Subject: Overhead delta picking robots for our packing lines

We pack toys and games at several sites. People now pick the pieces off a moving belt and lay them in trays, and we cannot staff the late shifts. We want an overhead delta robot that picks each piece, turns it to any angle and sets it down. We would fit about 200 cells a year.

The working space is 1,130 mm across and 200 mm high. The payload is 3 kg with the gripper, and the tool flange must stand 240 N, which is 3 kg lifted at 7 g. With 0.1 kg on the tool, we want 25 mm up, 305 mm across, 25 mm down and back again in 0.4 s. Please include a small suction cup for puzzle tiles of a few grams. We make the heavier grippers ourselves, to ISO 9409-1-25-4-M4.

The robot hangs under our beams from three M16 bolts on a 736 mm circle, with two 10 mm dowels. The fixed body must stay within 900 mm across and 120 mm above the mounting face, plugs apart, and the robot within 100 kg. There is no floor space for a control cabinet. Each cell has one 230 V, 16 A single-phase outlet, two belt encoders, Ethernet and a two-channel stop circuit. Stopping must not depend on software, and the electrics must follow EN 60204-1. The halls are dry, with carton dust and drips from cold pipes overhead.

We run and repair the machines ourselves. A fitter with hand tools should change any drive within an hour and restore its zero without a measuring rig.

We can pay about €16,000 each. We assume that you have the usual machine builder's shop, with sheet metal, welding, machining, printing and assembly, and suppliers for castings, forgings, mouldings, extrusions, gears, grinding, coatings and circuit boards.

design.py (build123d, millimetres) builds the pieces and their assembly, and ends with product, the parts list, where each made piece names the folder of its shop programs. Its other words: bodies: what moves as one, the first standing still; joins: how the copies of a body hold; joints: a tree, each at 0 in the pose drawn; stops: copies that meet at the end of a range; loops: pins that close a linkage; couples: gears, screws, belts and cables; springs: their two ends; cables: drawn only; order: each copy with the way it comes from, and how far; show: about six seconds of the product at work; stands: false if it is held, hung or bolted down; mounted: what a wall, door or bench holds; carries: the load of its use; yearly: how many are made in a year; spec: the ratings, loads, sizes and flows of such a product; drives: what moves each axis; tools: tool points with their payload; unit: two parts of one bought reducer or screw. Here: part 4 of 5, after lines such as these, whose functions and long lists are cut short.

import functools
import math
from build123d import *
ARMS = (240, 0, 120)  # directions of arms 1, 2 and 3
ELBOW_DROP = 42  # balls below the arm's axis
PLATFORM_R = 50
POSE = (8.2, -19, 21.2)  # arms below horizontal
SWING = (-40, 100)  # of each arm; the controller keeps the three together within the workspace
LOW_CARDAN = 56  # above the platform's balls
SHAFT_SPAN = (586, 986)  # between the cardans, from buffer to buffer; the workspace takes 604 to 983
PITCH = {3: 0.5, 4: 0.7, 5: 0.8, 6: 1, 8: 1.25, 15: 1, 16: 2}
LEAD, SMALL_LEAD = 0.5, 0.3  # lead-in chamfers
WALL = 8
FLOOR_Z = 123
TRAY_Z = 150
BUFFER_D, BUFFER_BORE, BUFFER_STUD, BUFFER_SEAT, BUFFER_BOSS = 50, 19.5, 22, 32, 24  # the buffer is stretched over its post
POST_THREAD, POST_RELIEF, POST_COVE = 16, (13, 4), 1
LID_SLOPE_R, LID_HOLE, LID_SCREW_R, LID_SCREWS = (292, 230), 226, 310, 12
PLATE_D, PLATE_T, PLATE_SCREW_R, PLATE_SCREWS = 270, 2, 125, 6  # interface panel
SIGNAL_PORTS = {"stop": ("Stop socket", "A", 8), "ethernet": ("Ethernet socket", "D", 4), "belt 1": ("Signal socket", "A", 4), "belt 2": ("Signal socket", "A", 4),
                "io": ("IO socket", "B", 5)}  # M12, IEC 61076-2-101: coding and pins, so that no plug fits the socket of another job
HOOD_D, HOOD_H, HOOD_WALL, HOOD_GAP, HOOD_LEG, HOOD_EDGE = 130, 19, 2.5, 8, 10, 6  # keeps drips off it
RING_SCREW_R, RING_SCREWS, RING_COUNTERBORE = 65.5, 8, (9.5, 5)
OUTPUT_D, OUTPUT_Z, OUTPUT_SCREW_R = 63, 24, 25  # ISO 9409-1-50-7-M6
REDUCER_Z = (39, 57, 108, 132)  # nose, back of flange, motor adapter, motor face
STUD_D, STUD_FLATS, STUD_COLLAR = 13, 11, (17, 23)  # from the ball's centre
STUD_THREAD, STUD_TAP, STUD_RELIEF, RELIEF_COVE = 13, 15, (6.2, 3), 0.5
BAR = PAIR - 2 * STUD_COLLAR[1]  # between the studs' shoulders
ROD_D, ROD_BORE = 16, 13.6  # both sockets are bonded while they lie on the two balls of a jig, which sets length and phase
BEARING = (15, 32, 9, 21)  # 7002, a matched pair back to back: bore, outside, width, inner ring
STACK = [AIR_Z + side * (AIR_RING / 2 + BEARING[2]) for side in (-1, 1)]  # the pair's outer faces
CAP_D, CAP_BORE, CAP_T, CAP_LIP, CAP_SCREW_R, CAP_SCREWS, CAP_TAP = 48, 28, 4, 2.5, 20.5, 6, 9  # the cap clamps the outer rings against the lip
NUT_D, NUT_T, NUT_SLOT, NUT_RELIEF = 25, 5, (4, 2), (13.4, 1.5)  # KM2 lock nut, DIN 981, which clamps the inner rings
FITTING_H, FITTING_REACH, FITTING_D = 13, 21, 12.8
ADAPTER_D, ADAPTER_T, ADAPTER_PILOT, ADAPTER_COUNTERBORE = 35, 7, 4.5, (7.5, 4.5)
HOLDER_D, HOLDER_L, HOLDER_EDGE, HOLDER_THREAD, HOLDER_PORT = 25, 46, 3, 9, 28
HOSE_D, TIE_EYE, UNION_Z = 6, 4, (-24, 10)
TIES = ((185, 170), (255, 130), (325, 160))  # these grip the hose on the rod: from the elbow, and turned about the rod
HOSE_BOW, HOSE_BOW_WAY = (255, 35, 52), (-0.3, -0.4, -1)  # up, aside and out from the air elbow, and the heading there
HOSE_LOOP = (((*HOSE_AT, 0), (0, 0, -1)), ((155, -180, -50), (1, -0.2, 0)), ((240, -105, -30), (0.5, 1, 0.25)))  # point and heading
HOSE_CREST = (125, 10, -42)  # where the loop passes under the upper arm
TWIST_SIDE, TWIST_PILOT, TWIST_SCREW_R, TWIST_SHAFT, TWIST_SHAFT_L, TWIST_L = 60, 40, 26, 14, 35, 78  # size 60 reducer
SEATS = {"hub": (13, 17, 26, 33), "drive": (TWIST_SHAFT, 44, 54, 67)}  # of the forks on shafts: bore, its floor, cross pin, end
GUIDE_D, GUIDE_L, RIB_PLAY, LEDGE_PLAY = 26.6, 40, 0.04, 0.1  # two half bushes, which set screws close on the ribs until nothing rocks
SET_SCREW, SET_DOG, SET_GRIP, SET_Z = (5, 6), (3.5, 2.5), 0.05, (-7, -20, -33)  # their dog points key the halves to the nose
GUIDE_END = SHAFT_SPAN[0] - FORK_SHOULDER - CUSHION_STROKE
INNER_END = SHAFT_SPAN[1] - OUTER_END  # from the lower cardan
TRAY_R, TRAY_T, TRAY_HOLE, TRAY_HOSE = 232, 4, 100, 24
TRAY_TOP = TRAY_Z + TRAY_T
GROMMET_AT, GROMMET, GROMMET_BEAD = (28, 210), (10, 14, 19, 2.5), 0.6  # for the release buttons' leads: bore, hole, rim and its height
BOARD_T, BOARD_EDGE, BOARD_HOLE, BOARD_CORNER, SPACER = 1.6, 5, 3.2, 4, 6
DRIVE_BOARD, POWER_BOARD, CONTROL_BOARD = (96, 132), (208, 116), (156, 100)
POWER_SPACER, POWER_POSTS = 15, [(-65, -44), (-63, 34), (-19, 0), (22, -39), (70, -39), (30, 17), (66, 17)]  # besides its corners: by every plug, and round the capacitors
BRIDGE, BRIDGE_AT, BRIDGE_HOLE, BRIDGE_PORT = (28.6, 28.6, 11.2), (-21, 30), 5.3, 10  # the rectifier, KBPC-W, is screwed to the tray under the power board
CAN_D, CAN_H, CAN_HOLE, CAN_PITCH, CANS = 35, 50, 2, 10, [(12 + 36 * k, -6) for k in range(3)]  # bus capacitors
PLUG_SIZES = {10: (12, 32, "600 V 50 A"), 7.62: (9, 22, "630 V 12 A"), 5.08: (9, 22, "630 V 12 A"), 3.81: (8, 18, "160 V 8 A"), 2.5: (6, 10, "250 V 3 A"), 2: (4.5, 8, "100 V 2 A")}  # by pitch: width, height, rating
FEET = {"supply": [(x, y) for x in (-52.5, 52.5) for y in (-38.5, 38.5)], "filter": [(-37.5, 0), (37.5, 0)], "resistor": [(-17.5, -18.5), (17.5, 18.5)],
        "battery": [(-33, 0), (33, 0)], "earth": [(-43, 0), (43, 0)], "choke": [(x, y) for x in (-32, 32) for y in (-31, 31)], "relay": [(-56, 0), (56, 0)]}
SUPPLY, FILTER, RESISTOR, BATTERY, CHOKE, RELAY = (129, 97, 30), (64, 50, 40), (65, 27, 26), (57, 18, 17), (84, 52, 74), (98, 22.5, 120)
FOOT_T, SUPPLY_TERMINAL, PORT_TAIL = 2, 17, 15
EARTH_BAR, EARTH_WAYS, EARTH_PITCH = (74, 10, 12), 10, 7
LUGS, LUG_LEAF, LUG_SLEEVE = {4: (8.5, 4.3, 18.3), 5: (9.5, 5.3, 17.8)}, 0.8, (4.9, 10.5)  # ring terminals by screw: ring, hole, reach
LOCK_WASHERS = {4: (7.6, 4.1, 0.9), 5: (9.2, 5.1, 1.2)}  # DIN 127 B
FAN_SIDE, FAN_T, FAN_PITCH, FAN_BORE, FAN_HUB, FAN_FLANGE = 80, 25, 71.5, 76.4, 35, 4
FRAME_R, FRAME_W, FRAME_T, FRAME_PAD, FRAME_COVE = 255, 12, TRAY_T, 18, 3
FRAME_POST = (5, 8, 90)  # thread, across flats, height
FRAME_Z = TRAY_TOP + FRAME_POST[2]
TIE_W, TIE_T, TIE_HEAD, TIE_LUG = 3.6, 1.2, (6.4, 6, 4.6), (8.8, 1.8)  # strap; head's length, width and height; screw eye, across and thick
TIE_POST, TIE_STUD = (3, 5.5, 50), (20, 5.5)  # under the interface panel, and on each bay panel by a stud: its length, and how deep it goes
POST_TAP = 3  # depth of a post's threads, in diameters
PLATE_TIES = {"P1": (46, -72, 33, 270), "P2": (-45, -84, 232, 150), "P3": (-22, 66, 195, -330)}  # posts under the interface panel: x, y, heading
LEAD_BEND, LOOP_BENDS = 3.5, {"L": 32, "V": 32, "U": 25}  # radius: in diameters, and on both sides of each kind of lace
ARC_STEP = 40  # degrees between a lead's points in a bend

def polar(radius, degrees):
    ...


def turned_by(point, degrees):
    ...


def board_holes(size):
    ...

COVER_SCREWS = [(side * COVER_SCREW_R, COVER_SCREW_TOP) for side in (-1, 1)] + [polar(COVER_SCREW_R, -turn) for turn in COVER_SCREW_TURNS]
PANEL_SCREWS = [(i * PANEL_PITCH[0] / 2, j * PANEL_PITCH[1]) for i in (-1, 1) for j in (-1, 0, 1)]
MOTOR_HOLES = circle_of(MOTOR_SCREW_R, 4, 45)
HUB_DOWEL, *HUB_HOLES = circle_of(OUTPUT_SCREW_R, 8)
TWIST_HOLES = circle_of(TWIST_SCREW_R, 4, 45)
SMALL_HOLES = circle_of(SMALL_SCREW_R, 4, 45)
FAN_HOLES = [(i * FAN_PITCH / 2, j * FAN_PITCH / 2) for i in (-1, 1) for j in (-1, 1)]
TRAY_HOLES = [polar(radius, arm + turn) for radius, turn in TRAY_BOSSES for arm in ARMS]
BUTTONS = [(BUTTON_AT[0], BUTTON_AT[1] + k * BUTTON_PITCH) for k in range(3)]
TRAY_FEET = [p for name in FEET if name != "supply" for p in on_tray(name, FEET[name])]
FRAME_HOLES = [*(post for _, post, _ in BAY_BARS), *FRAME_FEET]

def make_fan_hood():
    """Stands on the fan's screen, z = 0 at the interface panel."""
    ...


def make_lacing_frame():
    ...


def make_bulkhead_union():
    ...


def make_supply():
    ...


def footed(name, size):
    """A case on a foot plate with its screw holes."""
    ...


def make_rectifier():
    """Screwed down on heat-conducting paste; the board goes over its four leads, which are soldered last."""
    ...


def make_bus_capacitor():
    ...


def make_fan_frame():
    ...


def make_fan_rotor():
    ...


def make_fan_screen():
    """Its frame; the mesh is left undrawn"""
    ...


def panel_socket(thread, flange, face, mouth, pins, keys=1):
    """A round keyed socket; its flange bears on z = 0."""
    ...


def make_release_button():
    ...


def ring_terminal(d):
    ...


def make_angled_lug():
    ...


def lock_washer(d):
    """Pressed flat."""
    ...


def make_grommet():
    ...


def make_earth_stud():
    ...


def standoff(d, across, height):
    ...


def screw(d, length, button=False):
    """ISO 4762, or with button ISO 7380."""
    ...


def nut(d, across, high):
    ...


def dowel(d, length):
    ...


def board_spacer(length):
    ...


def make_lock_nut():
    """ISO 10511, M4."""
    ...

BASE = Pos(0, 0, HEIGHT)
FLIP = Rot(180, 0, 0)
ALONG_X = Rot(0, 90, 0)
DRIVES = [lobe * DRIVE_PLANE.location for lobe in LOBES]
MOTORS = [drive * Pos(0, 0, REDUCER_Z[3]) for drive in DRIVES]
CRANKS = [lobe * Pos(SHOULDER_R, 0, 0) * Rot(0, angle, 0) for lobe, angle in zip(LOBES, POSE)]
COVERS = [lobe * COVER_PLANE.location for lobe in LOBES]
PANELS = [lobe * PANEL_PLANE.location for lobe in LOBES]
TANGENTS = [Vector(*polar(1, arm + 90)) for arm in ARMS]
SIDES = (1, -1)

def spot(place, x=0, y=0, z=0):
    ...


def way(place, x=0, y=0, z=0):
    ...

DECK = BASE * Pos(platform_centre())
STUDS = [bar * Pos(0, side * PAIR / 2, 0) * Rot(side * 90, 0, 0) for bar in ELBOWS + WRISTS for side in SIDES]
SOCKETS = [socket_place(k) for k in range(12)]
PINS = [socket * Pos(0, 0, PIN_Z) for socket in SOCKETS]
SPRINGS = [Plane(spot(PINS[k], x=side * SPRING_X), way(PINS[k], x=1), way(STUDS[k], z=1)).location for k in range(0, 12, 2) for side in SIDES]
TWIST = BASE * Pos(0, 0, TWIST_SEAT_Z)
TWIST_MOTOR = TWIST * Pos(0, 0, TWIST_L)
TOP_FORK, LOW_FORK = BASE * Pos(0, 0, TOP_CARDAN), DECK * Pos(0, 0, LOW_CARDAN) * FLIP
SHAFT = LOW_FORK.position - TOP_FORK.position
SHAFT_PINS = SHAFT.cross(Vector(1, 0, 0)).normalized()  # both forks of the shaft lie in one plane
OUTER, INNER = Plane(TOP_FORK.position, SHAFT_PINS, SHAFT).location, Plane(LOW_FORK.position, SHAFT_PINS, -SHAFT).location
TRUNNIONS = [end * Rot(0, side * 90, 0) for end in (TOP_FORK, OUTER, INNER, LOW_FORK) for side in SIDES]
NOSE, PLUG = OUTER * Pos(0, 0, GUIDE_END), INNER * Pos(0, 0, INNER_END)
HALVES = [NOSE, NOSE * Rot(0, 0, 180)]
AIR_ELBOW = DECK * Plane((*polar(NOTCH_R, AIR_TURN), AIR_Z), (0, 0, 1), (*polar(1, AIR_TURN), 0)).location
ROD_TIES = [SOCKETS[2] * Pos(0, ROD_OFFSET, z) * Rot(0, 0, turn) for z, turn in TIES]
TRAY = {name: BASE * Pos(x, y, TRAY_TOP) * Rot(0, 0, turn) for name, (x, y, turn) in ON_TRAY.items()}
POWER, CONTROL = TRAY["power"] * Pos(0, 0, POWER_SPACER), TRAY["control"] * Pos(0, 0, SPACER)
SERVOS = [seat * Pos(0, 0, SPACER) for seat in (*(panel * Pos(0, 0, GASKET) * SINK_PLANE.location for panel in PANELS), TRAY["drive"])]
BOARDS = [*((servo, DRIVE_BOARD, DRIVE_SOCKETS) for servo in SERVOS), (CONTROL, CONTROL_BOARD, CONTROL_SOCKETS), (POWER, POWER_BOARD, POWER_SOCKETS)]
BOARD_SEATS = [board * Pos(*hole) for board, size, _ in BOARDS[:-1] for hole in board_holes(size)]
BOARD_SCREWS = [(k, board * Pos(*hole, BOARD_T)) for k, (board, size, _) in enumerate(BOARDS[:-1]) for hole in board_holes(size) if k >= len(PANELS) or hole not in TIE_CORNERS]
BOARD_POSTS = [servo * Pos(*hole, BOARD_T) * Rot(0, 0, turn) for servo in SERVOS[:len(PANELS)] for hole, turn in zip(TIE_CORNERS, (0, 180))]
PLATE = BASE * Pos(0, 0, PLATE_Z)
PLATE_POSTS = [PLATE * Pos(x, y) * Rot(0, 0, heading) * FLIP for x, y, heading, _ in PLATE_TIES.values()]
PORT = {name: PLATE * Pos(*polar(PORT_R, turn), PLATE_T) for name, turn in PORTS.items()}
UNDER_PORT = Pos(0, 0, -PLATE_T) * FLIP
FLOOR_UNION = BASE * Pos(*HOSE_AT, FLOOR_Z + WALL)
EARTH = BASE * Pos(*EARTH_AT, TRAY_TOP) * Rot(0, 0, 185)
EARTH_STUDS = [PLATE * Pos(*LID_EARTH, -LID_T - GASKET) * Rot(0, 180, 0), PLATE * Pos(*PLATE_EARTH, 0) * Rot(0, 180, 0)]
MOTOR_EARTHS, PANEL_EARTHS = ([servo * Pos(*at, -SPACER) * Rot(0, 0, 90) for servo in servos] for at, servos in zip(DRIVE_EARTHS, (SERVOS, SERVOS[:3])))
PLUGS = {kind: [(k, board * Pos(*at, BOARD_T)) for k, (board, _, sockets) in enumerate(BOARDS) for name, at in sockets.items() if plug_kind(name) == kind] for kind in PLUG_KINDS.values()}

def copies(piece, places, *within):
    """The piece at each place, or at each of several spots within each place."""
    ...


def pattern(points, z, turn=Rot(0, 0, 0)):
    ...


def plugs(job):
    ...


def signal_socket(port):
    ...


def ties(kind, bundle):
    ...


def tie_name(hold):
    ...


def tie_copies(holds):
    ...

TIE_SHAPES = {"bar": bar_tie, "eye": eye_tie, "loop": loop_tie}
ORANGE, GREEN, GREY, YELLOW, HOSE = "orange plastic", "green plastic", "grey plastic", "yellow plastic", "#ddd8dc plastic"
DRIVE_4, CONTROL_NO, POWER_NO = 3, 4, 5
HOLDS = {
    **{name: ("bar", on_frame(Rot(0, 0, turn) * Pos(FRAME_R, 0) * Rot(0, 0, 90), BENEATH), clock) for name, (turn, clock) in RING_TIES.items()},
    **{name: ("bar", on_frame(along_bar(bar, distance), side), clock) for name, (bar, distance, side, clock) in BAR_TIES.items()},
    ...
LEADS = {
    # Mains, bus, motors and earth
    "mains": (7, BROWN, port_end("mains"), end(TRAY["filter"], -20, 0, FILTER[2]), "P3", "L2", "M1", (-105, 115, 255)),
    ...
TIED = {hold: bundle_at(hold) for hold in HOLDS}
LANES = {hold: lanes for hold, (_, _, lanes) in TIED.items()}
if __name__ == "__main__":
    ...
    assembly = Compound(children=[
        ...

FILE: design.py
        *copies(board_spacer(SPACER), BOARD_SEATS, Pos(0, 0, -SPACER)),  # Board spacer
        *copies(screw(3, 12), [place for _, place in BOARD_SCREWS]),  # Board screw
        *copies(board_spacer(POWER_SPACER), [TRAY["power"]], *pattern(board_holes(POWER_BOARD), 0)),  # Power board spacer
        *copies(screw(3, 25), [POWER], *pattern(board_holes(POWER_BOARD), BOARD_T)),  # Power board screw
        *copies(make_bus_capacitor(), [POWER], *pattern(CANS, BOARD_T)),  # Bus capacitor
        TRAY["power"] * Pos(*BRIDGE_AT) * make_rectifier(),  # Rectifier-1
        TRAY["power"] * Pos(*BRIDGE_AT, BRIDGE[2]) * screw(5, 16),  # Rectifier screw-1
        *plugs("bus"),  # Power plug
        *plugs("mains"),  # Mains plug
        *plugs("motor"),  # Motor plug
        *plugs("supply"),  # Supply plug
        *plugs("resistor"),  # Resistor plug
        *plugs("inlet"),  # Inlet plug
        *plugs("button"),  # Button plug
        *plugs("brake"),  # Two-way plug
        *plugs("fan"),  # Three-way plug
        *plugs("belt"),  # Four-way plug
        *plugs("relays"),  # Five-way plug
        *plugs("encoder"),  # Six-way plug
        *plugs("stop"),  # Seven-way plug
        *plugs("drive"),  # Eight-way plug
        *plugs("battery"),  # Battery plug
        *plugs("thermostat"),  # Cut-out plug
        *plugs("ethernet"),  # Ethernet plug
        *plugs("io"),  # IO plug
        TRAY["supply"] * make_supply(),  # Power supply-1
        *copies(screw(3, 6), [TRAY["supply"]], *pattern(FEET["supply"], -TRAY_T, FLIP)),  # Supply screw
        TRAY["filter"] * footed("filter", FILTER),  # Mains filter-1
        TRAY["resistor"] * footed("resistor", RESISTOR),  # Braking resistor-1
        TRAY["battery"] * footed("battery", BATTERY),  # Encoder battery-1
        TRAY["choke"] * footed("choke", CHOKE),  # Line choke-1
        TRAY["relay"] * footed("relay", RELAY),  # Safety relay-1
        *copies(screw(4, 6), [BASE], *pattern(TRAY_FEET, TRAY_TOP + FOOT_T)),  # Foot screw
        TRAY["earth"] * footed("earth", EARTH_BAR),  # Earth bar-1
        EARTH * ring_terminal(5),  # Housing earth lug-1
        EARTH * Pos(0, 0, LUG_LEAF) * lock_washer(5),  # Earth washer-1
        EARTH * Pos(0, 0, LUG_LEAF + LOCK_WASHERS[5][2]) * screw(5, 12),  # Earth screw-1
        *copies(make_angled_lug(), PANEL_EARTHS),  # Panel earth lug
        *copies(make_angled_lug(), MOTOR_EARTHS),  # Motor earth lug
        *copies(lock_washer(4), MOTOR_EARTHS + PANEL_EARTHS, Pos(0, 0, LUG_LEAF)),  # Drive earth washer
        *copies(screw(4, 8), MOTOR_EARTHS + PANEL_EARTHS, Pos(0, 0, LUG_LEAF + LOCK_WASHERS[4][2])),  # Drive earth screw
        *copies(make_earth_stud(), EARTH_STUDS, Pos(0, 0, -PLATE_T)),  # Earth stud
        *copies(ring_terminal(4), EARTH_STUDS),  # Lid earth lug
        *copies(make_lock_nut(), EARTH_STUDS, Pos(0, 0, LUG_LEAF)),  # Earth nut
        PLATE * FLIP * make_fan_frame(),  # Fan frame-1
        PLATE * FLIP * make_fan_rotor(),  # Fan rotor-1
        PLATE * Pos(0, 0, PLATE_T) * make_fan_screen(),  # Fan screen-1
        PLATE * Pos(0, 0, PLATE_T) * make_fan_hood(),  # Fan hood-1
        *copies(screw(4, 40), [PLATE], *pattern(FAN_HOLES, PLATE_T + HOOD_GAP + HOOD_H)),  # Fan screw
        *copies(make_lock_nut(), [PLATE], *pattern(FAN_HOLES, -FAN_FLANGE, FLIP)),  # Fan nut
        PORT["mains"] * panel_socket(20, 27, 14, 20, 3),  # Mains socket-1
        PORT["mains"] * UNDER_PORT * nut(20, 24, 4),  # Mains nut-1
        signal_socket("stop"),  # Stop socket-1
        signal_socket("ethernet"),  # Ethernet socket-1
        *[signal_socket(port) for port in ("belt 1", "belt 2")],  # Signal socket
        signal_socket("io"),  # IO socket-1
        *copies(nut(16, 19, 3), [PORT[name] for name in SIGNAL_PORTS], UNDER_PORT),  # Socket nut
        *copies(make_release_button(), [BASE], *pattern(BUTTONS, FLOOR_Z, FLIP)),  # Release button
        *copies(nut(16, 18, 3), [BASE], *pattern(BUTTONS, FLOOR_Z + WALL)),  # Button nut
        BASE * Pos(*GROMMET_AT, TRAY_Z) * make_grommet(),  # Tray grommet-1
        *copies(make_bulkhead_union(), [PORT["vacuum"], FLOOR_UNION]),  # Bulkhead union
        *copies(nut(14, 17, 4), [PORT["vacuum"] * UNDER_PORT, FLOOR_UNION * Pos(0, 0, -WALL) * FLIP]),  # Union nut

        BASE * Pos(0, 0, FRAME_Z) * make_lacing_frame(),  # Lacing frame-1
        *copies(standoff(*FRAME_POST), [BASE], *pattern(FRAME_HOLES, TRAY_TOP)),  # Frame post
        *copies(screw(5, 12, True), [BASE], *pattern(FRAME_HOLES, TRAY_Z, FLIP), *pattern(FRAME_HOLES, FRAME_Z + FRAME_T)),  # Frame screw
        *copies(dowel(TIE_POST[0], TIE_STUD[0]), BOARD_POSTS, Pos(0, 0, -BOARD_T - SPACER - TIE_STUD[1])),  # Post stud
        *copies(standoff(*TIE_POST), BOARD_POSTS + PLATE_POSTS),  # Tie post
        *copies(screw(3, 8, True), PLATE_POSTS, Pos(0, 0, -PLATE_T) * FLIP),  # Post screw
        *copies(screw(3, 8, True), BOARD_POSTS + PLATE_POSTS, Pos(0, 0, TIE_POST[2] + TIE_LUG[1])),  # Eye screw
        *ties("bar", 3),  # Bar tie 3
        *ties("bar", 5),  # Bar tie 5
        *ties("bar", 7),  # Bar tie 7
        *ties("bar", 9),  # Bar tie 9
        *ties("bar", 11),  # Bar tie 11
        *ties("bar", 14),  # Bar tie 14
        *ties("bar", 16),  # Bar tie 16
        *ties("bar", 18),  # Bar tie 18
        *ties("eye", 11),  # Eye tie 11
        *ties("eye", 14),  # Eye tie 14
        *ties("eye", 16),  # Eye tie 16
        *ties("loop", 11),  # Loop tie 11
        *ties("loop", 14),  # Loop tie 14
        *ties("loop", 16),  # Loop tie 16
    ])


# ---------------------------------------------------------------- product

def made(folder, material, finish, **more):
    return {"folder": folder, "material": material, "finish": finish, **more}


def bought(name, material, finish, grams, *threads, **more):
    return {"bought": name, "material": material, "finish": finish, "grams": grams, **({"threads": list(threads)} if threads else {}), **more}


def thread(male, d, z0, z1, at=(0, 0), pitch=None):
    return {"male": male, "d": d, "pitch": pitch or PITCH[d], "from": [*at, z0], "to": [*at, z1]}


def tapped(points, d, z0, z1):
    return [thread(False, d, z0, z1, at) for at in points]


def post_threads(d, across, height):
    return thread(False, d, height, height - POST_TAP * d), thread(False, d, 0, POST_TAP * d)


def some(name, count=1, k=0):
    """The k-th set of count copies."""
    return [f"{name}-{k * count + n + 1}" for n in range(count)]


def each(k, *names):
    return [f"{name}-{k + 1}" for name in names]


BLACK, BLUE, WHITE, CARBON = "#1b1a1c anodised", "#0b3fa0 paint", "#f1eff0 paint", "#1e1c1d plastic"
SERVO = "AC servo motor 80 frame, 750 W, 230 V, 2.4 N m, 3000 rpm, with 24 V brake 3 N m and 17 bit multi-turn absolute encoder"
REDUCER = "planetary reducer size 90, flange output, two stages, 25 to 1, 1 arcmin"
SMALL_SERVO = "AC servo motor 60 frame, 200 W, 230 V, 0.64 N m, 3000 rpm, with 17 bit multi-turn absolute encoder"
SMALL_REDUCER = "planetary reducer size 60, 10 to 1, shaft 14 with cross hole, 3 kN axial at rest"
FAN = "axial fan 80 x 80 x 25, 24 V, 64 m3/h"
SPINDLE_BEARING = "sealed angular contact ball bearing 7002 AC, 15 x 32 x 9, matched for light preload, C 6 kN, C0 3.2 kN"
NEEDLE_BEARING = "closed needle bearing BK0408, 4 x 8 x 8"
ROTARY_SEAL = "rotary glide seal 19 x 23.9 x 2.2 for swivels, carbon-filled PTFE on an NBR ring, 2 m/s"
CUP = "bellows suction cup 10 mm, 1.5 folds, silicone, M5 male, 2.6 N"

PIECES = {
    "Housing": made("housing", "aluminium A356", WHITE),
    "Lid": made("lid", "aluminium 3003-H14", WHITE),
    "Interface panel": made("interface_panel", "aluminium 5052-H32", "aluminium"),
    "Tray": made("tray", "aluminium 5052-H32", "aluminium"),
    "Lacing frame": made("lacing_frame", "aluminium 5052-H32", "aluminium"),
    "Motor cover": made("motor_cover", "ABS V0", "#0b3fa0 plastic"),
    "Cover gasket": made("cover_gasket", "foam", "black rubber"),
    "Bay panel": made("bay_panel", "aluminium 6061-T6", BLUE),
    "Panel gasket": made("panel_gasket", "silicone", "black rubber"),  # filled to conduct 3 W/m K
    "Interface gasket": made("interface_gasket", "foam", "black rubber"),
    "Filter pad": made("filter_pad", "foam", "black rubber"),  # open cells, 30 to the inch
    "Fan hood": made("fan_hood", "PA12", "white plastic"),
    "Vent cap": made("vent_cap", "aluminium 6061-T6", BLACK),
    "Drive flange": made("drive_flange", "aluminium 6061-T6", BLACK),
    "Stop post": made("stop_post", "stainless steel 420", "stainless steel", threads=[thread(True, POST_THREAD, -POST_RELIEF[1], -BUFFER_STUD)]),
    "Arm hub": made("arm_hub", "aluminium 7075-T6", BLACK),
    "Elbow head": made("elbow_head", "aluminium 6061-T6", BLACK, threads=[
        {"male": False, "d": 8, "pitch": PITCH[8], "from": [0, side * BAR / 2, -ELBOW_DROP], "to": [0, side * (BAR / 2 - STUD_TAP), -ELBOW_DROP]} for side in SIDES]),
    "Ball stud": made("ball_stud", "stainless steel 420", "stainless steel", threads=[thread(True, 8, STUD_COLLAR[1] + STUD_RELIEF[1], STUD_COLLAR[1] + STUD_THREAD)]),
    "Socket": made("socket", "aluminium 6061-T6", BLACK),
    "Socket cup": made("socket_cup", "acetal (POM)", "black plastic"),
    "Spring bush": made("spring_bush", "acetal (POM)", "black plastic"),
    "Platform": made("platform", "aluminium 7075-T6", "#77716c anodised", threads=[
        {"male": False, "d": 8, "pitch": PITCH[8], "from": [*turned_by((PLATFORM_R, side * BAR / 2), arm), 0], "to": [*turned_by((PLATFORM_R, side * (BAR / 2 - STUD_TAP)), arm), 0]}
        for arm in ARMS for side in SIDES]),
    "Air ring": made("air_ring", "brass C360", "brass"),
    "Inner spacer": made("inner_spacer", "stainless steel 420", "ground steel"),
    "Bearing cap": made("bearing_cap", "aluminium 7075-T6", "aluminium"),
    "Spindle": made("spindle", "stainless steel 303", "stainless steel", threads=[thread(True, BEARING[0], STACK[1] - LEAD, LOW_CARDAN - SEATS["hub"][3])]),
    "Tool adapter": made("tool_adapter", "aluminium 6061-T6", "aluminium", threads=[thread(False, 8, -ADAPTER_T, ADAPTER_PILOT)]),
    "Cup holder": made("cup_holder", "aluminium 6061-T6", "#0b3fa0 anodised", threads=[thread(True, 8, 2, HOLDER_THREAD)]),
    "Drive fork": made("drive_fork", "aluminium 7075-T6", "aluminium"),
    "Hub fork": made("hub_fork", "aluminium 7075-T6", "aluminium"),
    "Outer fork": made("outer_fork", "aluminium 7075-T6", "aluminium"),
    "Inner fork": made("inner_fork", "aluminium 7075-T6", "aluminium"),
    "Cardan block": made("cardan_block", "stainless steel 420", "stainless steel"),
    "Inner tube": made("inner_tube", "aluminium 6063-T6", BLACK),
    "Slide nose": made("slide_nose", "aluminium 6061-T6", BLACK),
    "Slide bush": made("slide_bush", "PET", "black plastic"),
    "Guide plug": made("guide_plug", "PET", "black plastic"),
    "Ferrule": made("ferrule", "aluminium 6061-T6", "aluminium"),
    "Drive board": made("drive_board", "FR4", "green plastic"),
    "Power board": made("power_board", "FR4", "green plastic"),
    "Control board": made("control_board", "FR4", "green plastic"),

    "Arm tube": bought("carbon fibre tube 60 x 55, cut to 240 and drilled", "carbon fibre", CARBON, 168),
    "Forearm rod": bought("carbon fibre tube 16 x 13.6, cut to 710", "carbon fibre", CARBON, 61),
    "Outer tube": bought("carbon fibre tube 28 x 26, cut to 477 and drilled", "carbon fibre", CARBON, 62),
    "Shaft sleeve": bought("carbon fibre tube 32 x 28.2, cut to 116, one end ground to a taper", "carbon fibre", CARBON, 31),
    "Forearm spring": bought("extension spring 1.6 x 10, free length 85, 2.7 N/mm, 20 N initial tension, with extended open hooks", "stainless spring steel 301", "blackened steel", 18),
    "Reducer case": bought(REDUCER, "steel", "blackened steel", 1900, *tapped(MOTOR_HOLES, 5, REDUCER_Z[3], REDUCER_Z[3] - 14)),
    "Reducer output": bought(REDUCER, "steel", "steel", 1200, *tapped(HUB_HOLES, 6, OUTPUT_Z, OUTPUT_Z + 12)),
    "Reducer sun": bought(REDUCER, "steel", "steel", 240),
    "Output bearing cone": bought(REDUCER, "bearing steel", "steel", 110),
    "Output bearing cup": bought(REDUCER, "bearing steel", "steel", 120),
    "Motor case": bought(SERVO, "aluminium", "dark grey paint", 760),
    "Motor stator": bought(SERVO, "electrical steel and copper", "copper", 900),
    "Motor rotor": bought(SERVO, "steel", "steel", 760),
    "Rotor bearing inner": bought(SERVO, "bearing steel", "steel", 24),
    "Rotor bearing outer": bought(SERVO, "bearing steel", "steel", 45),
    "Brake": bought(SERVO, "steel", "zinc steel", 500),
    "Brake disc": bought(SERVO, "steel", "blackened steel", 50),
    "Encoder": bought(SERVO, "FR4", "green plastic", 20),
    "Encoder disc": bought(SERVO, "steel", "chrome", 15),
    "Encoder cap": bought(SERVO, "PBT-GF30", "black plastic", 35),
    "Twist reducer case": bought(SMALL_REDUCER, "steel", "blackened steel", 600, *tapped(TWIST_HOLES, 5, 0, 10), *tapped(SMALL_HOLES, 4, TWIST_L, TWIST_L - 12)),
    "Twist reducer output": bought(SMALL_REDUCER, "steel", "steel", 300),
    "Twist reducer sun": bought(SMALL_REDUCER, "steel", "steel", 100),
    "Twist motor case": bought(SMALL_SERVO, "aluminium", "dark grey paint", 350),
    "Twist motor stator": bought(SMALL_SERVO, "electrical steel and copper", "copper", 350),
    "Twist motor rotor": bought(SMALL_SERVO, "steel", "steel", 270),
    "Twist encoder": bought(SMALL_SERVO, "FR4", "green plastic", 20),
    "Twist encoder disc": bought(SMALL_SERVO, "steel", "chrome", 15),
    "O-ring": {"bought": "ORING 116x2"},
    "Tool seal": {"bought": "ORING 16x1.5"},
    "Spindle seal": bought(ROTARY_SEAL, "PTFE", "black plastic", 0.3, flexible=True),
    "Seal energiser": bought(ROTARY_SEAL, "rubber NBR", "black rubber", 0.2),
    "Air ring seal": {"bought": "ORING 30x1"},
    "Lip seal": bought("rotary shaft seal 63 x 80 x 8, type A, nbr", "rubber NBR", "black rubber", 22),
    "Lid seal": bought("EPDM sponge cord 3 mm, 1880 long, joined to a ring", "foam", "black rubber", 7),
    "Stop buffer": bought("polyurethane rubber sleeve 50 x 19.5 x 25, 90 Shore A", "polyurethane rubber", "black rubber", 49),
    **dict.fromkeys(("Opening buffer", "Closing buffer"), bought("crash buffer 25 x 18 x 33 of wound aluminium honeycomb, pre-crushed, 2.4 kN over 25 mm", "aluminium", "aluminium", 1.7)),
    "Cushion washer": bought("shim ring DIN 988, 18 x 25 x 1.5, stainless", "stainless steel 304", "stainless steel", 2.8),
    "Interface shim": bought("shim ring DIN 988, 4 x 8 x 1, stainless", "stainless steel 304", "stainless steel", 0.3),
    "Spindle bearing inner": bought(SPINDLE_BEARING, "bearing steel", "steel", 11),
    "Spindle bearing outer": bought(SPINDLE_BEARING, "bearing steel", "steel", 21),
    "Spindle nut": bought("slotted nut KM2, DIN 981, M15 x 1, 25 x 5", "steel", "zinc steel", 10, thread(False, BEARING[0], 0, NUT_T)),
    "Tab washer": bought("tab washer MB2, DIN 5406, 15 x 28 x 1", "steel", "zinc steel", 2.5),
    "Needle bearing cup": bought(NEEDLE_BEARING, "case-hardened sheet steel", "bright steel", 0.99),
    "Needle bearing needles": bought(NEEDLE_BEARING, "bearing steel 100Cr6 needles in a steel cage", "bright steel", 0.81),
    "Bush screw": bought("set screw with dog point ISO 4028 M5 x 6, stainless", "stainless steel 304", "stainless steel", 0.6, thread(True, SET_SCREW[0], 0, SET_SCREW[1] - SET_DOG[1])),
    "Cup fitting": bought(CUP, "brass", "nickel", 2.1, thread(True, 5, 0, 4.5)),
    "Suction cup": bought(CUP, "silicone", "#e8e2dc plastic", 0.4),
    "Air elbow": bought("push-in elbow M5, 6 mm tube, swivelling, 10 bar", "brass", "#d9d6d2 plastic", 6.7, thread(True, 5, 0, -4)),
    "Bulkhead union": bought("push-in bulkhead union, 6 mm tube, M14 x 1", "brass", "nickel", 24, thread(True, 14, 0, UNION_Z[0], pitch=1)),
    "Union nut": bought("panel nut M14 x 1", "brass", "nickel", 3, thread(False, 14, 0, 4, pitch=1)),
    "Rod tie": bought("double-loop cable tie 4 x 150", "PA6", "black plastic", 0.6, flexible=True),
    **{tie_name(hold): bought(f"cable tie 3.6 x 140{' with screw eye' if kind == 'eye' else ''}, heat stabilised", "PA6", "black plastic", 0.6, flexible=True)
       for hold, (kind, _, _) in HOLDS.items() if kind in TIE_SHAPES},
    "Frame post": bought("hexagon standoff M5 x 90, female both ends, 8 across flats", "steel", "zinc steel", 35, *post_threads(*FRAME_POST)),
    "Tie post": bought("hexagon standoff M3 x 50, female both ends, 5.5 across flats", "steel", "zinc steel", 9.4, *post_threads(*TIE_POST)),
    "Post stud": bought("threaded stud DIN 976 M3 x 20, stainless", "stainless steel 304", "stainless steel", 0.9, thread(True, TIE_POST[0], 0, TIE_STUD[0])),
    "Power module": bought("three-phase IGBT power module STGIPS20K60, 600 V 18 A, with gate drivers", "epoxy", "black plastic", 10),
    "Thermal foil": bought("graphite thermal interface foil 0.2 mm, cut for SDIP-25L", "graphite", "dark grey plastic", 0.3),
    "Board spacer": bought("aluminium round spacer M3 x 6, plain, outside 6", "aluminium", "aluminium", 0.3),
    "Power board spacer": bought("aluminium round spacer M3 x 15, plain, outside 6", "aluminium", "aluminium", 0.8),
    "Rectifier": bought("bridge rectifier KBPC3506W, 600 V 35 A, in an insulated metal case", "aluminium", "aluminium", 24),  # 16 W at full power: 1.6 K/W to the tray, 90 C at its junctions
    "Bus capacitor": bought("snap-in electrolytic capacitor 680 uF 450 V, 35 x 50", "aluminium", "black plastic", 60),
    **dict.fromkeys(("Cover sleeve", "Panel sleeve"), bought("compression limiter sleeve for M4, 6 x 4.3 x 4", "stainless steel 304", "stainless steel", 0.4)),
    # The header is soldered and its plug pulls off; the two are drawn as one
    **{name: bought(f"keyed board header with plug, {pins} ways, {pitch} mm, {PLUG_SIZES[pitch][2]}", "PA6", "#3f9a55 plastic" if pitch > 5 else "white plastic",
                    round(pins * pitch ** 2 / 20, 1)) for name, pitch, pins in PLUGS},
    "Power supply": bought("enclosed power supply 24 V 108 W, 4.5 A, 129 x 97 x 30", "aluminium", "aluminium", 340, *tapped(FEET["supply"], 3, 0, 3)),
    "Mains filter": bought("mains filter 250 V 16 A, chassis mounted", "steel", "nickel", 250),
    "Line choke": bought("single-phase line choke 4 mH, 250 V 16 A, on feet", "electrical steel and copper", "dark grey paint", 2000),
    "Safety relay": bought("safety relay 24 V, category 4, PL e, two channels, monitored reset, two instant and two delayed contacts 6 A, on a DIN rail", "PC", "yellow plastic", 275),
    "Braking resistor": bought("aluminium-housed resistor 47 ohm 100 W with thermal switch, opens at 160 C", "aluminium", "gold", 120),
    "Encoder battery": bought("lithium primary cell 3.6 V AA in a closed holder with lead", "PP", "black plastic", 28),
    "Earth bar": bought("earth terminal bar, 10 ways, 4 mm2, on two feet", "brass", "brass", 55),
    "Earth washer": bought("spring lock washer M5, DIN 127 B, 5.1 x 9.2 x 1.2", "spring steel", "zinc steel", 0.4),
    "Drive earth washer": bought("spring lock washer M4, DIN 127 B, 4.1 x 7.6 x 0.9", "spring steel", "zinc steel", 0.2),
    **{f"{place} earth lug": bought(f"tubular crimp lug for M{d}, 1.5 mm2", "copper", "tin", 0.8) for place, d in (("Lid", 4), ("Housing", 5))},
    **dict.fromkeys(("Panel earth lug", "Motor earth lug"), bought("tubular crimp lug for M4, 1.5 mm2, angled 90 degrees", "copper", "tin", 0.9)),
    "Fan frame": bought(FAN, "PBT-GF30", "black plastic", 43.5),
    "Fan rotor": bought(FAN, "PBT-GF30", "dark grey plastic", 30),
    "Fan screen": bought("fan guard 80 x 80 with stainless wire mesh, 0.6 mm openings", "aluminium", "aluminium", 14),
    "Mains socket": bought("circular mains connector M20, panel, 2 poles and earth, 250 V 16 A", "brass", "nickel", 45, thread(True, 20, 0, -PORT_TAIL, pitch=1.5)),
    "Mains nut": bought("panel nut M20 x 1.5", "brass", "nickel", 6, thread(False, 20, 0, 4, pitch=1.5)),
    **{name: bought(f"circular connector M12 {coding}, {pins} pins, panel, front mount", "brass", "nickel", 21, thread(True, 16, 0, -PORT_TAIL, pitch=1.5)) for name, coding, pins in SIGNAL_PORTS.values()},
    "Socket nut": bought("panel nut M16 x 1.5", "brass", "nickel", 2.8, thread(False, 16, 0, 3, pitch=1.5)),
    "Release button": bought("brake release button M16 x 1, short body with leads, momentary, 24 V 3 A", "stainless steel 304", "stainless steel", 16, thread(True, 16, 0, -PORT_TAIL, pitch=1)),
    "Button nut": bought("panel nut M16 x 1", "brass", "nickel", 2.2, thread(False, 16, 0, 3, pitch=1)),
    "Tray grommet": bought("push-in rubber grommet 10 x 14 x 19, for sheet of 4", "rubber EPDM", "black rubber", 1.2),
    "Hub dowel": bought("hardened dowel pin 6 h6 x 16, steel, form of ISO 8734", "hardened steel, 60 HRC", "ground steel", 3.5),
    "Flange dowel": bought("hardened dowel pin 5 m6 x 16, steel, ISO 8734", "hardened steel, 60 HRC", "ground steel", 2.4),
    "Tool dowel": bought("hardened dowel pin 4 m6 x 10, steel, ISO 8734", "hardened steel, 60 HRC", "ground steel", 1),
    "Cap dowel": bought("hardened dowel pin 3 m6 x 10, steel, ISO 8734", "hardened steel, 60 HRC", "ground steel", 0.55),
    "Cardan pin": bought("hardened dowel pin 4 m6 x 14, steel, ISO 8734", "hardened steel, 60 HRC", "ground steel", 1.4),  # m6 takes the play out of the needles
    "Cross pin": bought("slotted spring pin ISO 8752 5 x 30, heavy duty, 17.54 kN", "spring steel", "blackened steel", 2.8),
    "Tube pin": bought("slotted spring pin ISO 8752 4 x 24, heavy duty, 11.24 kN", "spring steel", "blackened steel", 1.4),
    "Arm pin": bought("slotted spring pin ISO 8752 3 x 6, stainless", "stainless spring steel 301", "blackened steel", 0.2),
    "Shaft pin": bought("slotted spring pin ISO 8752 3 x 4, stainless", "stainless spring steel 301", "blackened steel", 0.13),
    "Anchor pin": bought("grooved pin ISO 8740 4 x 35, stainless", "stainless steel 303", "stainless steel", 3.4),
    # Class 10.9, so that friction alone carries the shoulders' peak torque twice over
    **{name: {"bought": size, "finish": "zinc steel"} for size, names in {
        "ISO4762 M5x16": ["Flange screw", "Reducer screw", "Twist reducer screw"], "ISO4762 M5x20": ["Motor screw"], "ISO4762 M6x20": ["Hub screw"]}.items() for name in names},
    **{name: {"bought": size, "finish": "stainless steel"} for size, names in {
        "ISO4762 M3x6": ["Supply screw"], "ISO4762 M3x10": ["Module screw"], "ISO4762 M3x12": ["Board screw", "Cap screw"], "ISO4762 M3x25": ["Power board screw"], "ISO4762 M4x6": ["Foot screw"],
        "ISO4762 M4x8": ["Tool screw", "Drive earth screw"], "ISO4762 M4x16": ["Twist motor screw"], "ISO4762 M4x40": ["Fan screw"], "ISO4762 M5x16": ["Rectifier screw"],
        "ISO4762 M5x12": ["Tray screw", "Earth screw"], "ISO4762 M6x16": ["Vent screw"], "ISO7380 M4x8": ["Interface screw"], "ISO7380 M4x10": ["Lid screw", "Cover screw", "Panel screw"],
        "ISO7380 M3x8": ["Post screw", "Eye screw"], "ISO7380 M5x12": ["Frame screw"], "ISO10511 M4": ["Fan nut", "Earth nut"], "CLINCH M4": ["Clinch nut"], "STUD M4x10": ["Earth stud"]}.items() for name in names},
}

RODS = [f"rod {k // 2 + 1}{'ab'[k % 2]}" for k in range(6)]
FINGER_HOLDS = [hold for hold in HOLDS if hold[0] in "JK"]
FRAME_HOLDS, LACES = ([hold for hold in HOLDS if HOLDS[hold][0] == kind and hold not in FINGER_HOLDS] for kind in ("bar", "loop"))
BOARD_NAMES = [*some("Drive board", 4), "Control board-1", "Power board-1"]
BOARD_PLUGS = [[f"{kind[0]}-{n + 1}" for kind, places in PLUGS.items() for n, (board, _) in enumerate(places) if board == k] for k in range(len(BOARDS))]


def rod_end(k):
    """The springs hang between both rods of a pair, and are listed with the first"""
    return [*each(k, "Socket", "Socket cup", "Anchor pin"), *some("Spring bush", 2, k), *([] if k % 2 else some("Forearm spring", 2, k // 2))]


BODIES = {
    "base": ["Housing-1"],
    **{f"arm {k + 1}": [*each(k, "Arm hub", "Arm tube", "Elbow head", "Hub dowel", "Reducer output"), *some("Output bearing cone", 2, k), *some("Hub screw", 7, k),
                        *some("Ball stud", 2, k), *some("Arm pin", 2, k)] for k in range(3)},
    **{f"rotor {k + 1}": [*each(k, "Motor rotor", "Reducer sun", "Brake disc", "Encoder disc"), *some("Rotor bearing inner", 2, k)] for k in range(3)},
    **{rod: [f"Forearm rod-{k + 1}", *rod_end(k), *rod_end(k + 6), *(some("Rod tie", len(TIES)) if k == 2 else [])] for k, rod in enumerate(RODS)},
    "platform": ["Platform-1", *some("Ball stud", 6, 1), *some("Spindle bearing outer", 2), "Air ring-1", *some("Spindle seal", 2), *some("Seal energiser", 2), *some("Air ring seal", 2),
                 "Bearing cap-1", "Cap dowel-1", *some("Cap screw", CAP_SCREWS), "Air elbow-1"],
    "tool": [*each(0, "Spindle", "Inner spacer", "Tab washer", "Spindle nut", "Hub fork", "Tool adapter", "Tool seal", "Tool dowel", "Cup holder", "Cup fitting", "Suction cup"),
             *some("Spindle bearing inner", 2), "Cross pin-2", *some("Needle bearing cup", 2, 3), *some("Tool screw", 4)],
    "rotor 4": ["Twist motor rotor-1", "Twist reducer sun-1", "Twist encoder disc-1"],
    "drive fork": ["Twist reducer output-1", "Drive fork-1", "Cross pin-1", *some("Needle bearing cup", 2, 0)],
    "upper block": ["Cardan block-1", *some("Cardan pin", 4, 0), *some("Needle bearing needles", 4, 0)],
    "outer shaft": [*each(0, "Outer fork", "Outer tube", "Shaft sleeve", "Ferrule", "Slide nose"), *some("Shaft pin", 2), *some("Slide bush", 2), *some("Bush screw", 6), *some("Needle bearing cup", 2, 1)],
    "inner shaft": [*each(0, "Inner fork", "Inner tube", "Guide plug", "Cushion washer", "Opening buffer", "Closing buffer"), *some("Tube pin", 2), *some("Needle bearing cup", 2, 2)],
    "lower block": ["Cardan block-2", *some("Cardan pin", 4, 1), *some("Needle bearing needles", 4, 1)],
}


def joint(name, kind, on, moves, place, axis, **more):
    return {"name": name, "type": kind, "on": on, "moves": moves, "at": list(place.position), "axis": list(axis), **more}


SLIDE = [span - SHAFT.length for span in SHAFT_SPAN]
JOINTS = [
    *[joint(f"axis {k + 1}", "hinge", "base", f"arm {k + 1}", DRIVES[k], TANGENTS[k], range=[end - POSE[k] for end in SWING]) for k in range(3)],
    *[joint(f"motor {k + 1}", "hinge", "base", f"rotor {k + 1}", MOTORS[k], TANGENTS[k]) for k in range(3)],
    *[joint(rod.replace("rod", "elbow"), "ball", f"arm {k // 2 + 1}", rod, SOCKETS[k], way(SOCKETS[k], z=1)) for k, rod in enumerate(RODS)],
    joint("wrist", "ball", RODS[0], "platform", SOCKETS[6], way(SOCKETS[6], z=1)),  # one of six like balls; the other five close the loops
    joint("spindle", "hinge", "platform", "tool", DECK, (0, 0, 1)),
    joint("axis 4", "hinge", "base", "drive fork", TWIST, (0, 0, 1), range=[-360, 360]),
    joint("motor 4", "hinge", "base", "rotor 4", TWIST_MOTOR, (0, 0, 1)),
    joint("upper cardan a", "hinge", "drive fork", "upper block", TOP_FORK, (1, 0, 0)),
    joint("upper cardan b", "hinge", "upper block", "outer shaft", TOP_FORK, SHAFT_PINS),
    joint("telescope", "slide", "outer shaft", "inner shaft", NOSE, SHAFT.normalized(), range=SLIDE),
    joint("lower cardan", "hinge", "inner shaft", "lower block", LOW_FORK, SHAFT_PINS),
]

# Ball studs, stop posts, cup holder and the screws of drives, hubs, vent caps, bearing cap, slide bushes and tool go in with medium threadlocker, which also seals the holes that pass a wall;
# the cardan pins and the needle cups, which are pressed home on the pins' ends, have retaining compound besides their press fit. Only the threads and the fits are listed
JOINS = [
    *[[*each(k, "Arm tube", end), "glue"] for k in range(3) for end in ("Arm hub", "Elbow head")],
    *[[*each(k, *pair), "press"] for k in range(3) for pair in (("Hub dowel", "Arm hub"), ("Lip seal", "Drive flange"))],
    *[[f"Socket-{k + 1}", f"Forearm rod-{k % 6 + 1}", "glue"] for k in range(12)],
    *[[*each(k, piece, "Socket"), how] for k in range(12) for piece, how in (("Socket cup", "snap"), ("Anchor pin", "press"))],
    *[[bush, f"Anchor pin-{k + 1}", "press"] for k in range(12) for bush in some("Spring bush", 2, k)],
    *[[cup, end, "press"] for k, end in enumerate(("Drive fork-1", "Outer fork-1", "Inner fork-1", "Hub fork-1")) for cup in some("Needle bearing cup", 2, k)],
    *[[pin, f"Cardan block-{k + 1}", "press"] for k in range(2) for pin in some("Cardan pin", 4, k)],
    *[[pin, end, "press"] for k in range(3) for pin, end in zip(some("Arm pin", 2, k), each(k, "Arm hub", "Elbow head"))],
    *[[pin, end, "press"] for pin, end in zip(some("Shaft pin", 2) + some("Tube pin", 2) + some("Tool dowel"), each(0, "Outer fork", "Slide nose", "Inner tube", "Inner tube", "Tool adapter"))],
    *[[pin, "Housing-1", "press"] for pin in some("Flange dowel", 3)],
    ["Closing buffer-1", "Guide plug-1", "glue"], ["Tube pin-2", "Guide plug-1", "press"], ["Cap dowel-1", "Platform-1", "press"],
    *[[pin, end, "press"] for pin, end in zip(some("Cross pin", 2), each(0, "Drive fork", "Hub fork"))],
    ["Spindle bearing inner-1", "Spindle-1", "press"],
    *[[piece, "Outer tube-1", "glue"] for piece in each(0, "Outer fork", "Shaft sleeve", "Ferrule", "Slide nose")],
    ["Inner fork-1", "Inner tube-1", "glue"],
    *[[clinch, "Lid-1", "press"] for clinch in some("Clinch nut", PLATE_SCREWS)],
    *[[stud, sheet, "press"] for stud, sheet in zip(some("Earth stud", 2), each(0, "Lid", "Interface panel"))],
    *[[plug, board, "solder"] for board, names in zip(BOARD_NAMES, BOARD_PLUGS) for plug in names],
    *[[*each(k, "Power module", "Drive board"), "solder"] for k in range(4)],
    ["Rectifier-1", "Power board-1", "solder"],
    *[[can, "Power board-1", how] for can in some("Bus capacitor", len(CANS)) for how in ("solder", "glue")],  # bedded in silicone, so that their pins carry no weight
    *[[tie, "Forearm rod-3", "tie"] for tie in some("Rod tie", len(TIES))],
    *[[tie, carrier, "tie"] for holds, carrier in ((FRAME_HOLDS, "Lacing frame-1"), (FINGER_HOLDS, "Tray-1")) for tie in tie_copies(holds)],
]

def bent(start, corners, stop, radius, lanes):
    """Points and headings from one point and heading to another: straight, and round each corner in an arc. A lead on the outside of a bundle runs on further before it bends."""
    def run_in(u, v, lane=Vector()):
        return (radius + lane.length) * math.tan(math.radians(u.get_angle(v)) / 2) - lane.dot(v) / (1 + u.dot(v))

    first = last = 0
    for _ in range(30):  # the arcs at both ends settle
        tips = [start[0] + start[1] * first, *corners, stop[0] - stop[1] * last]
        ways = [start[1], *((b - a).normalized() for a, b in zip(tips, tips[1:])), stop[1]]
        first, last = run_in(ways[0], ways[1], lanes[0]), run_in(ways[-1], ways[-2], -lanes[1])
    points = [start]
    for tip, u, v in zip(tips, ways, ways[1:]):
        turn = u.get_angle(v)
        steps = math.ceil(round(turn) / ARC_STEP)
        for n in range(steps and steps + 1):
            (cos, sin), inward = polar(1, turn * n / steps), (v - u * u.dot(v)).normalized()
            point = tip + u * (radius * sin - run_in(u, v)) + inward * radius * (1 - cos)
            if min((point - near[0]).length for near in (points[-1], stop)) > 1:
                points.append((point, u * cos + inward * sin))
    return points


def lead(name):
    """A lead inside the base, from one end through its ties to the other."""
    def lanes(*holds):
        return [LANES[hold][name].position - TIED[hold][1].position if hold else Vector() for hold in holds]

    d, finish, start, stop, *route = LEADS[name]
    spots = [start[0], *(LANES[step][name].position if step in HOLDS else spot(BASE, *step) for step in route), stop[0]]
    points, corners, last, behind = [], [], start, ""
    for step, before, here, after in zip(route, spots, spots[1:], spots[2:]):
        if step in HOLDS:
            axis = way(LANES[step][name], x=1)
            held = (here, axis * math.copysign(1, axis.dot(after - before)))
            points += bent(last, corners, held, max(LOOP_BENDS.get(hold[:1], LEAD_BEND * d) for hold in (behind, step)), lanes(behind, step))
            corners, last, behind = [], held, step
        else:
            corners.append(here)
    plugged = (stop[0], -stop[1])
    points += [*bent(last, corners, plugged, LEAD_BEND * d, lanes(behind, "")), plugged]
    return {"d": d, "finish": finish, "through": [["base", list(point), list(toward)] for point, toward in points]}


def hose():
    """From the floor's union in one free loop under shoulder and elbow, along the forearm, and in a bow down to the platform."""
    rod_way = way(SOCKETS[2], z=1)
    points = [("base", spot(FLOOR_UNION, z=UNION_Z[0]), (0, 0, -1)), *[("base", spot(BASE, *at), toward) for at, toward in HOSE_LOOP],
              ("arm 2", spot(CRANKS[1], *HOSE_CREST), way(CRANKS[1], 1, 0.3, 0.1)), *[(RODS[2], spot(tie, y=ROD_D / 2 + TIE_EYE), rod_way) for tie in ROD_TIES],
              ("platform", spot(AIR_ELBOW, *HOSE_BOW), HOSE_BOW_WAY), ("platform", spot(AIR_ELBOW, FITTING_REACH, 0, FITTING_H), (0, 0, -1))]
    return {"d": HOSE_D, "finish": HOSE, "through": [[body, list(point), list(toward)] for body, point, toward in points]}


# The first and the lead "vacuum" are the 6 x 4 PU vacuum hose. A lead of several cores is drawn as its sheath
CABLES = [hose(), *map(lead, LEADS)]


def put(names, place=BASE, sign=1, travel=40, **more):
    """A step along the z axis of a place."""
    return {"put": [names] if isinstance(names, str) else names, "from": list(way(place, z=sign)), "travel": travel, **more}


def group(name, first, *steps):
    return {"group": name, "steps": [{"put": [first] if isinstance(first, str) else first}, *steps]}


def drive_steps(k):
    drive, n = DRIVES[k], k + 1
    reducer = [*each(k, "Reducer case", "Reducer output", "Reducer sun"), *some("Output bearing cone", 2, k), *some("Output bearing cup", 2, k)]
    motor = [*each(k, "Motor case", "Motor stator", "Motor rotor", "Brake", "Brake disc", "Encoder", "Encoder disc", "Encoder cap"), *some("Rotor bearing inner", 2, k), *some("Rotor bearing outer", 2, k)]
    return [
        group(f"drive {n}", f"Drive flange-{n}", put(f"O-ring-{n}", drive), put(reducer, drive), put(some("Reducer screw", 8, k), drive, travel=100), put(f"Lip seal-{n}", drive, -1),
              put(motor, drive, travel=50), put(some("Motor screw", 4, k), drive, travel=170)),
        put(f"Flange dowel-{n}", drive, -1), put(f"@drive {n}", drive, -1, 260), put([*some("Flange screw", RING_SCREWS, k), f"Stop post-{n}"], drive, -1), put(f"Stop buffer-{n}", drive, -1),
    ]


def arm_steps(k):
    along, n = CRANKS[k] * ALONG_X, k + 1
    return [
        group(f"upper arm {n}", f"Arm hub-{n}", put(f"Hub dowel-{n}", DRIVES[k]), put(f"Arm tube-{n}", along, travel=60), put(f"Elbow head-{n}", along, travel=60), put(some("Arm pin", 2, k), CRANKS[k]),
              *[put(f"Ball stud-{s + 1}", STUDS[s], -1) for s in (2 * k, 2 * k + 1)]),
        put(f"@upper arm {n}", DRIVES[k], -1), put(some("Hub screw", 7, k), DRIVES[k], -1, 70),
    ]


def earth_steps(lug, n, board):
    return [put(name, board) for name in (lug, *each(n, "Drive earth washer", "Drive earth screw"))]


def board_steps(k):
    board, size, _ = BOARDS[k]
    under, on_top, spacers, screws = [], BOARD_PLUGS[k], some("Board spacer", 4, k), [f"Board screw-{n + 1}" for n, (number, _) in enumerate(BOARD_SCREWS) if number == k]
    if k <= DRIVE_4:
        under = [*(put(names, board) for names in (*each(k, "Thermal foil", "Power module"), some("Module screw", 2, k))), *earth_steps(f"Motor earth lug-{k + 1}", k, board)]
    if k == POWER_NO:
        under, on_top = [put("Rectifier-1"), put("Rectifier screw-1")], on_top + some("Bus capacitor", len(CANS))
        spacers, screws = (some(name, len(board_holes(size))) for name in ("Power board spacer", "Power board screw"))
    return [*under, put(spacers, board), group(f"board {k + 1}", BOARD_NAMES[k], put(on_top, board)), put(f"@board {k + 1}", board), put(screws, board)]


def bay_steps(k):
    eyes = [put(names, SERVOS[k]) for names in (some("Post stud", 2, k), some("Tie post", 2, k), tie_copies([f"G{k + 1}", f"H{k + 1}"]), some("Eye screw", 2, k))]
    return [put(f"Panel gasket-{k + 1}", PANELS[k]), group(f"bay {k + 1}", f"Bay panel-{k + 1}", *board_steps(k), *earth_steps(f"Panel earth lug-{k + 1}", len(SERVOS) + k, SERVOS[k]), *eyes),
            put(f"@bay {k + 1}", PANELS[k], travel=120), *[put(some(name, len(PANEL_SCREWS), k), PANELS[k]) for name in ("Panel sleeve", "Panel screw")]]


def cover_steps(k):
    return [put(f"Cover gasket-{k + 1}", COVERS[k], travel=130), put(f"Motor cover-{k + 1}", COVERS[k], travel=130),
            *[put(some(name, len(COVER_SCREWS), k), COVERS[k]) for name in ("Cover sleeve", "Cover screw")]]


def stud_steps(k):
    return [put(f"Earth stud-{k + 1}"), *[put(name, sign=-1) for name in each(k, "Lid earth lug", "Earth nut")]]


def trunnion_steps(*numbers):
    """Each pin is pressed into the block through the ear's bore, and its needle cup over it."""
    return [put(each(n, *names), TRUNNIONS[n]) for n in numbers for names in (["Cardan pin"], ["Needle bearing cup", "Needle bearing needles"])]


def bush_steps(k):
    """A half bush is laid on the inner tube and pushed up into the nose."""
    half, clear = HALVES[k], GUIDE_L + 5
    return [{"put": each(k, "Slide bush"), "path": [list(way(half, z=clear)), list(way(half, y=clear))]}, put(some("Bush screw", len(SET_Z), k), half * Rot(-90, 0, 0))]


def rod_steps(k):
    ends = [step for s in (k, k + 6) for step in (
        put(f"Socket-{s + 1}", SOCKETS[s], -1), put(f"Socket cup-{s + 1}", SOCKETS[s] * Rot(90, 0, 0)), put(f"Anchor pin-{s + 1}", PINS[s] * ALONG_X),
        *[put(bush, PINS[s] * ALONG_X, side) for bush, side in zip(some("Spring bush", 2, s), SIDES)])]
    return [group(RODS[k], f"Forearm rod-{k + 1}", *ends), put(f"@{RODS[k]}", SOCKETS[k] * Rot(-90, 0, 0), travel=12)]


ORDER = [
    {"put": ["Housing-1"]},
    *[step for k in range(3) for step in drive_steps(k)],
    group("twist drive", each(0, "Twist reducer case", "Twist reducer output", "Twist reducer sun"),
          put(each(0, "Twist motor case", "Twist motor stator", "Twist motor rotor", "Twist encoder", "Twist encoder disc")), put(some("Twist motor screw", 4), travel=110)),
    put("@twist drive", travel=260), put(some("Twist reducer screw", 4), sign=-1),
    *[group(f"vent {k + 1}", f"Vent cap-{k + 1}", put(f"Filter pad-{k + 1}")) for k in range(3)], *[put(f"@vent {k + 1}", sign=-1) for k in range(3)],
    put(some("Vent screw", 3), sign=-1), put("Bulkhead union-2", travel=250), put("Union nut-2", sign=-1), put(some("Release button", 3), sign=-1), put(some("Button nut", 3), travel=250),
    group("tray", "Tray-1", put("Tray grommet-1"), *[step for k in (DRIVE_4, POWER_NO, CONTROL_NO) for step in board_steps(k)],
          put(each(0, "Power supply", "Mains filter", "Braking resistor", "Encoder battery", "Earth bar", "Line choke", "Safety relay"), travel=60),
          put(some("Supply screw", 4), sign=-1), put(some("Foot screw", len(TRAY_FEET)), travel=130),
          put(some("Frame post", len(FRAME_HOLES)), travel=130), put(some("Frame screw", len(FRAME_HOLES)), sign=-1), put("Lacing frame-1"), put(some("Frame screw", len(FRAME_HOLES), 1))),
    put("@tray", travel=280), put(some("Tray screw", len(TRAY_HOLES)), travel=210), *[put(name, travel=210) for name in each(0, "Housing earth lug", "Earth washer", "Earth screw")],
    {"put": tie_copies(FINGER_HOLDS + FRAME_HOLDS + LACES), "in_place": "tied"},
    *[step for k in range(3) for step in bay_steps(k)],
    *[step for k in range(3) for step in arm_steps(k)],
    group("plug", "Guide plug-1", put("Opening buffer-1", INNER, -1, 60), put("Cushion washer-1", INNER, -1), put("Closing buffer-1", INNER)),
    group("inner shaft", "Inner tube-1", put("Inner fork-1", INNER, -1), put("@plug", INNER), put(some("Tube pin", 2), INNER * ALONG_X)),
    group("shaft", "Outer tube-1", put("Outer fork-1", OUTER, -1), put("Shaft sleeve-1", OUTER, travel=GUIDE_END), put("Ferrule-1", OUTER, travel=GUIDE_END), put("Slide nose-1", OUTER),
          put(some("Shaft pin", 2), OUTER * ALONG_X), put("@inner shaft", OUTER, travel=INNER_END), *bush_steps(0), *bush_steps(1),
          put("Cardan block-1", OUTER, -1), put("Cardan block-2", INNER, -1), *trunnion_steps(2, 3, 4, 5),
          put("Drive fork-1", TOP_FORK), put("Hub fork-1", LOW_FORK), *trunnion_steps(0, 1, 6, 7)),
    put("@shaft", sign=-1), put("Cross pin-1", Rot(90, 0, 0)),
    group("rotary union", "Air ring-1", *[put(each(k, "Spindle seal", "Seal energiser", "Air ring seal"), sign=side, travel=10) for k, side in enumerate(SIDES)]),
    # The lower bearing is pressed on by its inner ring, the rest is pushed on by hand, and the finished spindle slides into the platform
    group("spindle", "Spindle-1", put("Bearing cap-1", travel=60), put(each(0, "Spindle bearing inner", "Spindle bearing outer"), travel=60), put("Inner spacer-1", travel=50),
          put("@rotary union", travel=50), put(each(1, "Spindle bearing inner", "Spindle bearing outer")), put("Tab washer-1"), put("Spindle nut-1")),
    group("platform", "Platform-1", *[put(f"Ball stud-{s + 1}", STUDS[s], -1, 15) for s in range(6, 12)], put("Cap dowel-1", sign=-1), put("@spindle", sign=-1, travel=60),
          put(some("Cap screw", CAP_SCREWS), sign=-1), put("Air elbow-1", AIR_ELBOW, travel=60)),
    put("@platform", sign=-1), put("Cross pin-2", Rot(-90, 0, 0)),
    *[step for k in range(6) for step in rod_steps(k)],
    *[put(f"Forearm spring-{k + 1}", place * Rot(-90, 0, 0), travel=10) for k, place in enumerate(SPRINGS)],
    group("adapter", "Tool adapter-1", put(["Tool seal-1", "Tool dowel-1"])), put("@adapter", sign=-1), put(some("Tool screw", 4), sign=-1), put("Cup holder-1", sign=-1), put(["Cup fitting-1", "Suction cup-1"], sign=-1),
    {"put": some("Rod tie", len(TIES)), "in_place": "tied"},
    *[step for k in range(3) for step in cover_steps(k)],
    group("lid", "Lid-1", put(some("Clinch nut", PLATE_SCREWS), sign=-1), *stud_steps(0)), put("Lid seal-1"), put("@lid"), put(some("Lid screw", LID_SCREWS)),
    group("interface", "Interface panel-1", *stud_steps(1), put(["Fan frame-1", "Fan rotor-1"], sign=-1), put("Fan screen-1"), put("Fan hood-1"), put(some("Fan screw", 4), travel=50),
          *[{"put": [name], "path": [[0, 0, -8], [x / 2, y / 2, 0]]} for name, (x, y) in zip(some("Fan nut", 4), FAN_HOLES)],
          put([*each(0, "Mains socket", "Stop socket", "Ethernet socket", "IO socket", "Bulkhead union"), *some("Signal socket", 2)]),
          put(["Mains nut-1", *some("Socket nut", 5), "Union nut-1"], sign=-1),
          put(some("Tie post", 3, 2), sign=-1), put(some("Post screw", 3)), put(tie_copies(PLATE_TIES), sign=-1), put(some("Eye screw", 3, 2), sign=-1)),
    put("Interface gasket-1"), put(some("Interface shim", PLATE_SCREWS)), put("@interface"), put(some("Interface screw", PLATE_SCREWS)),
]
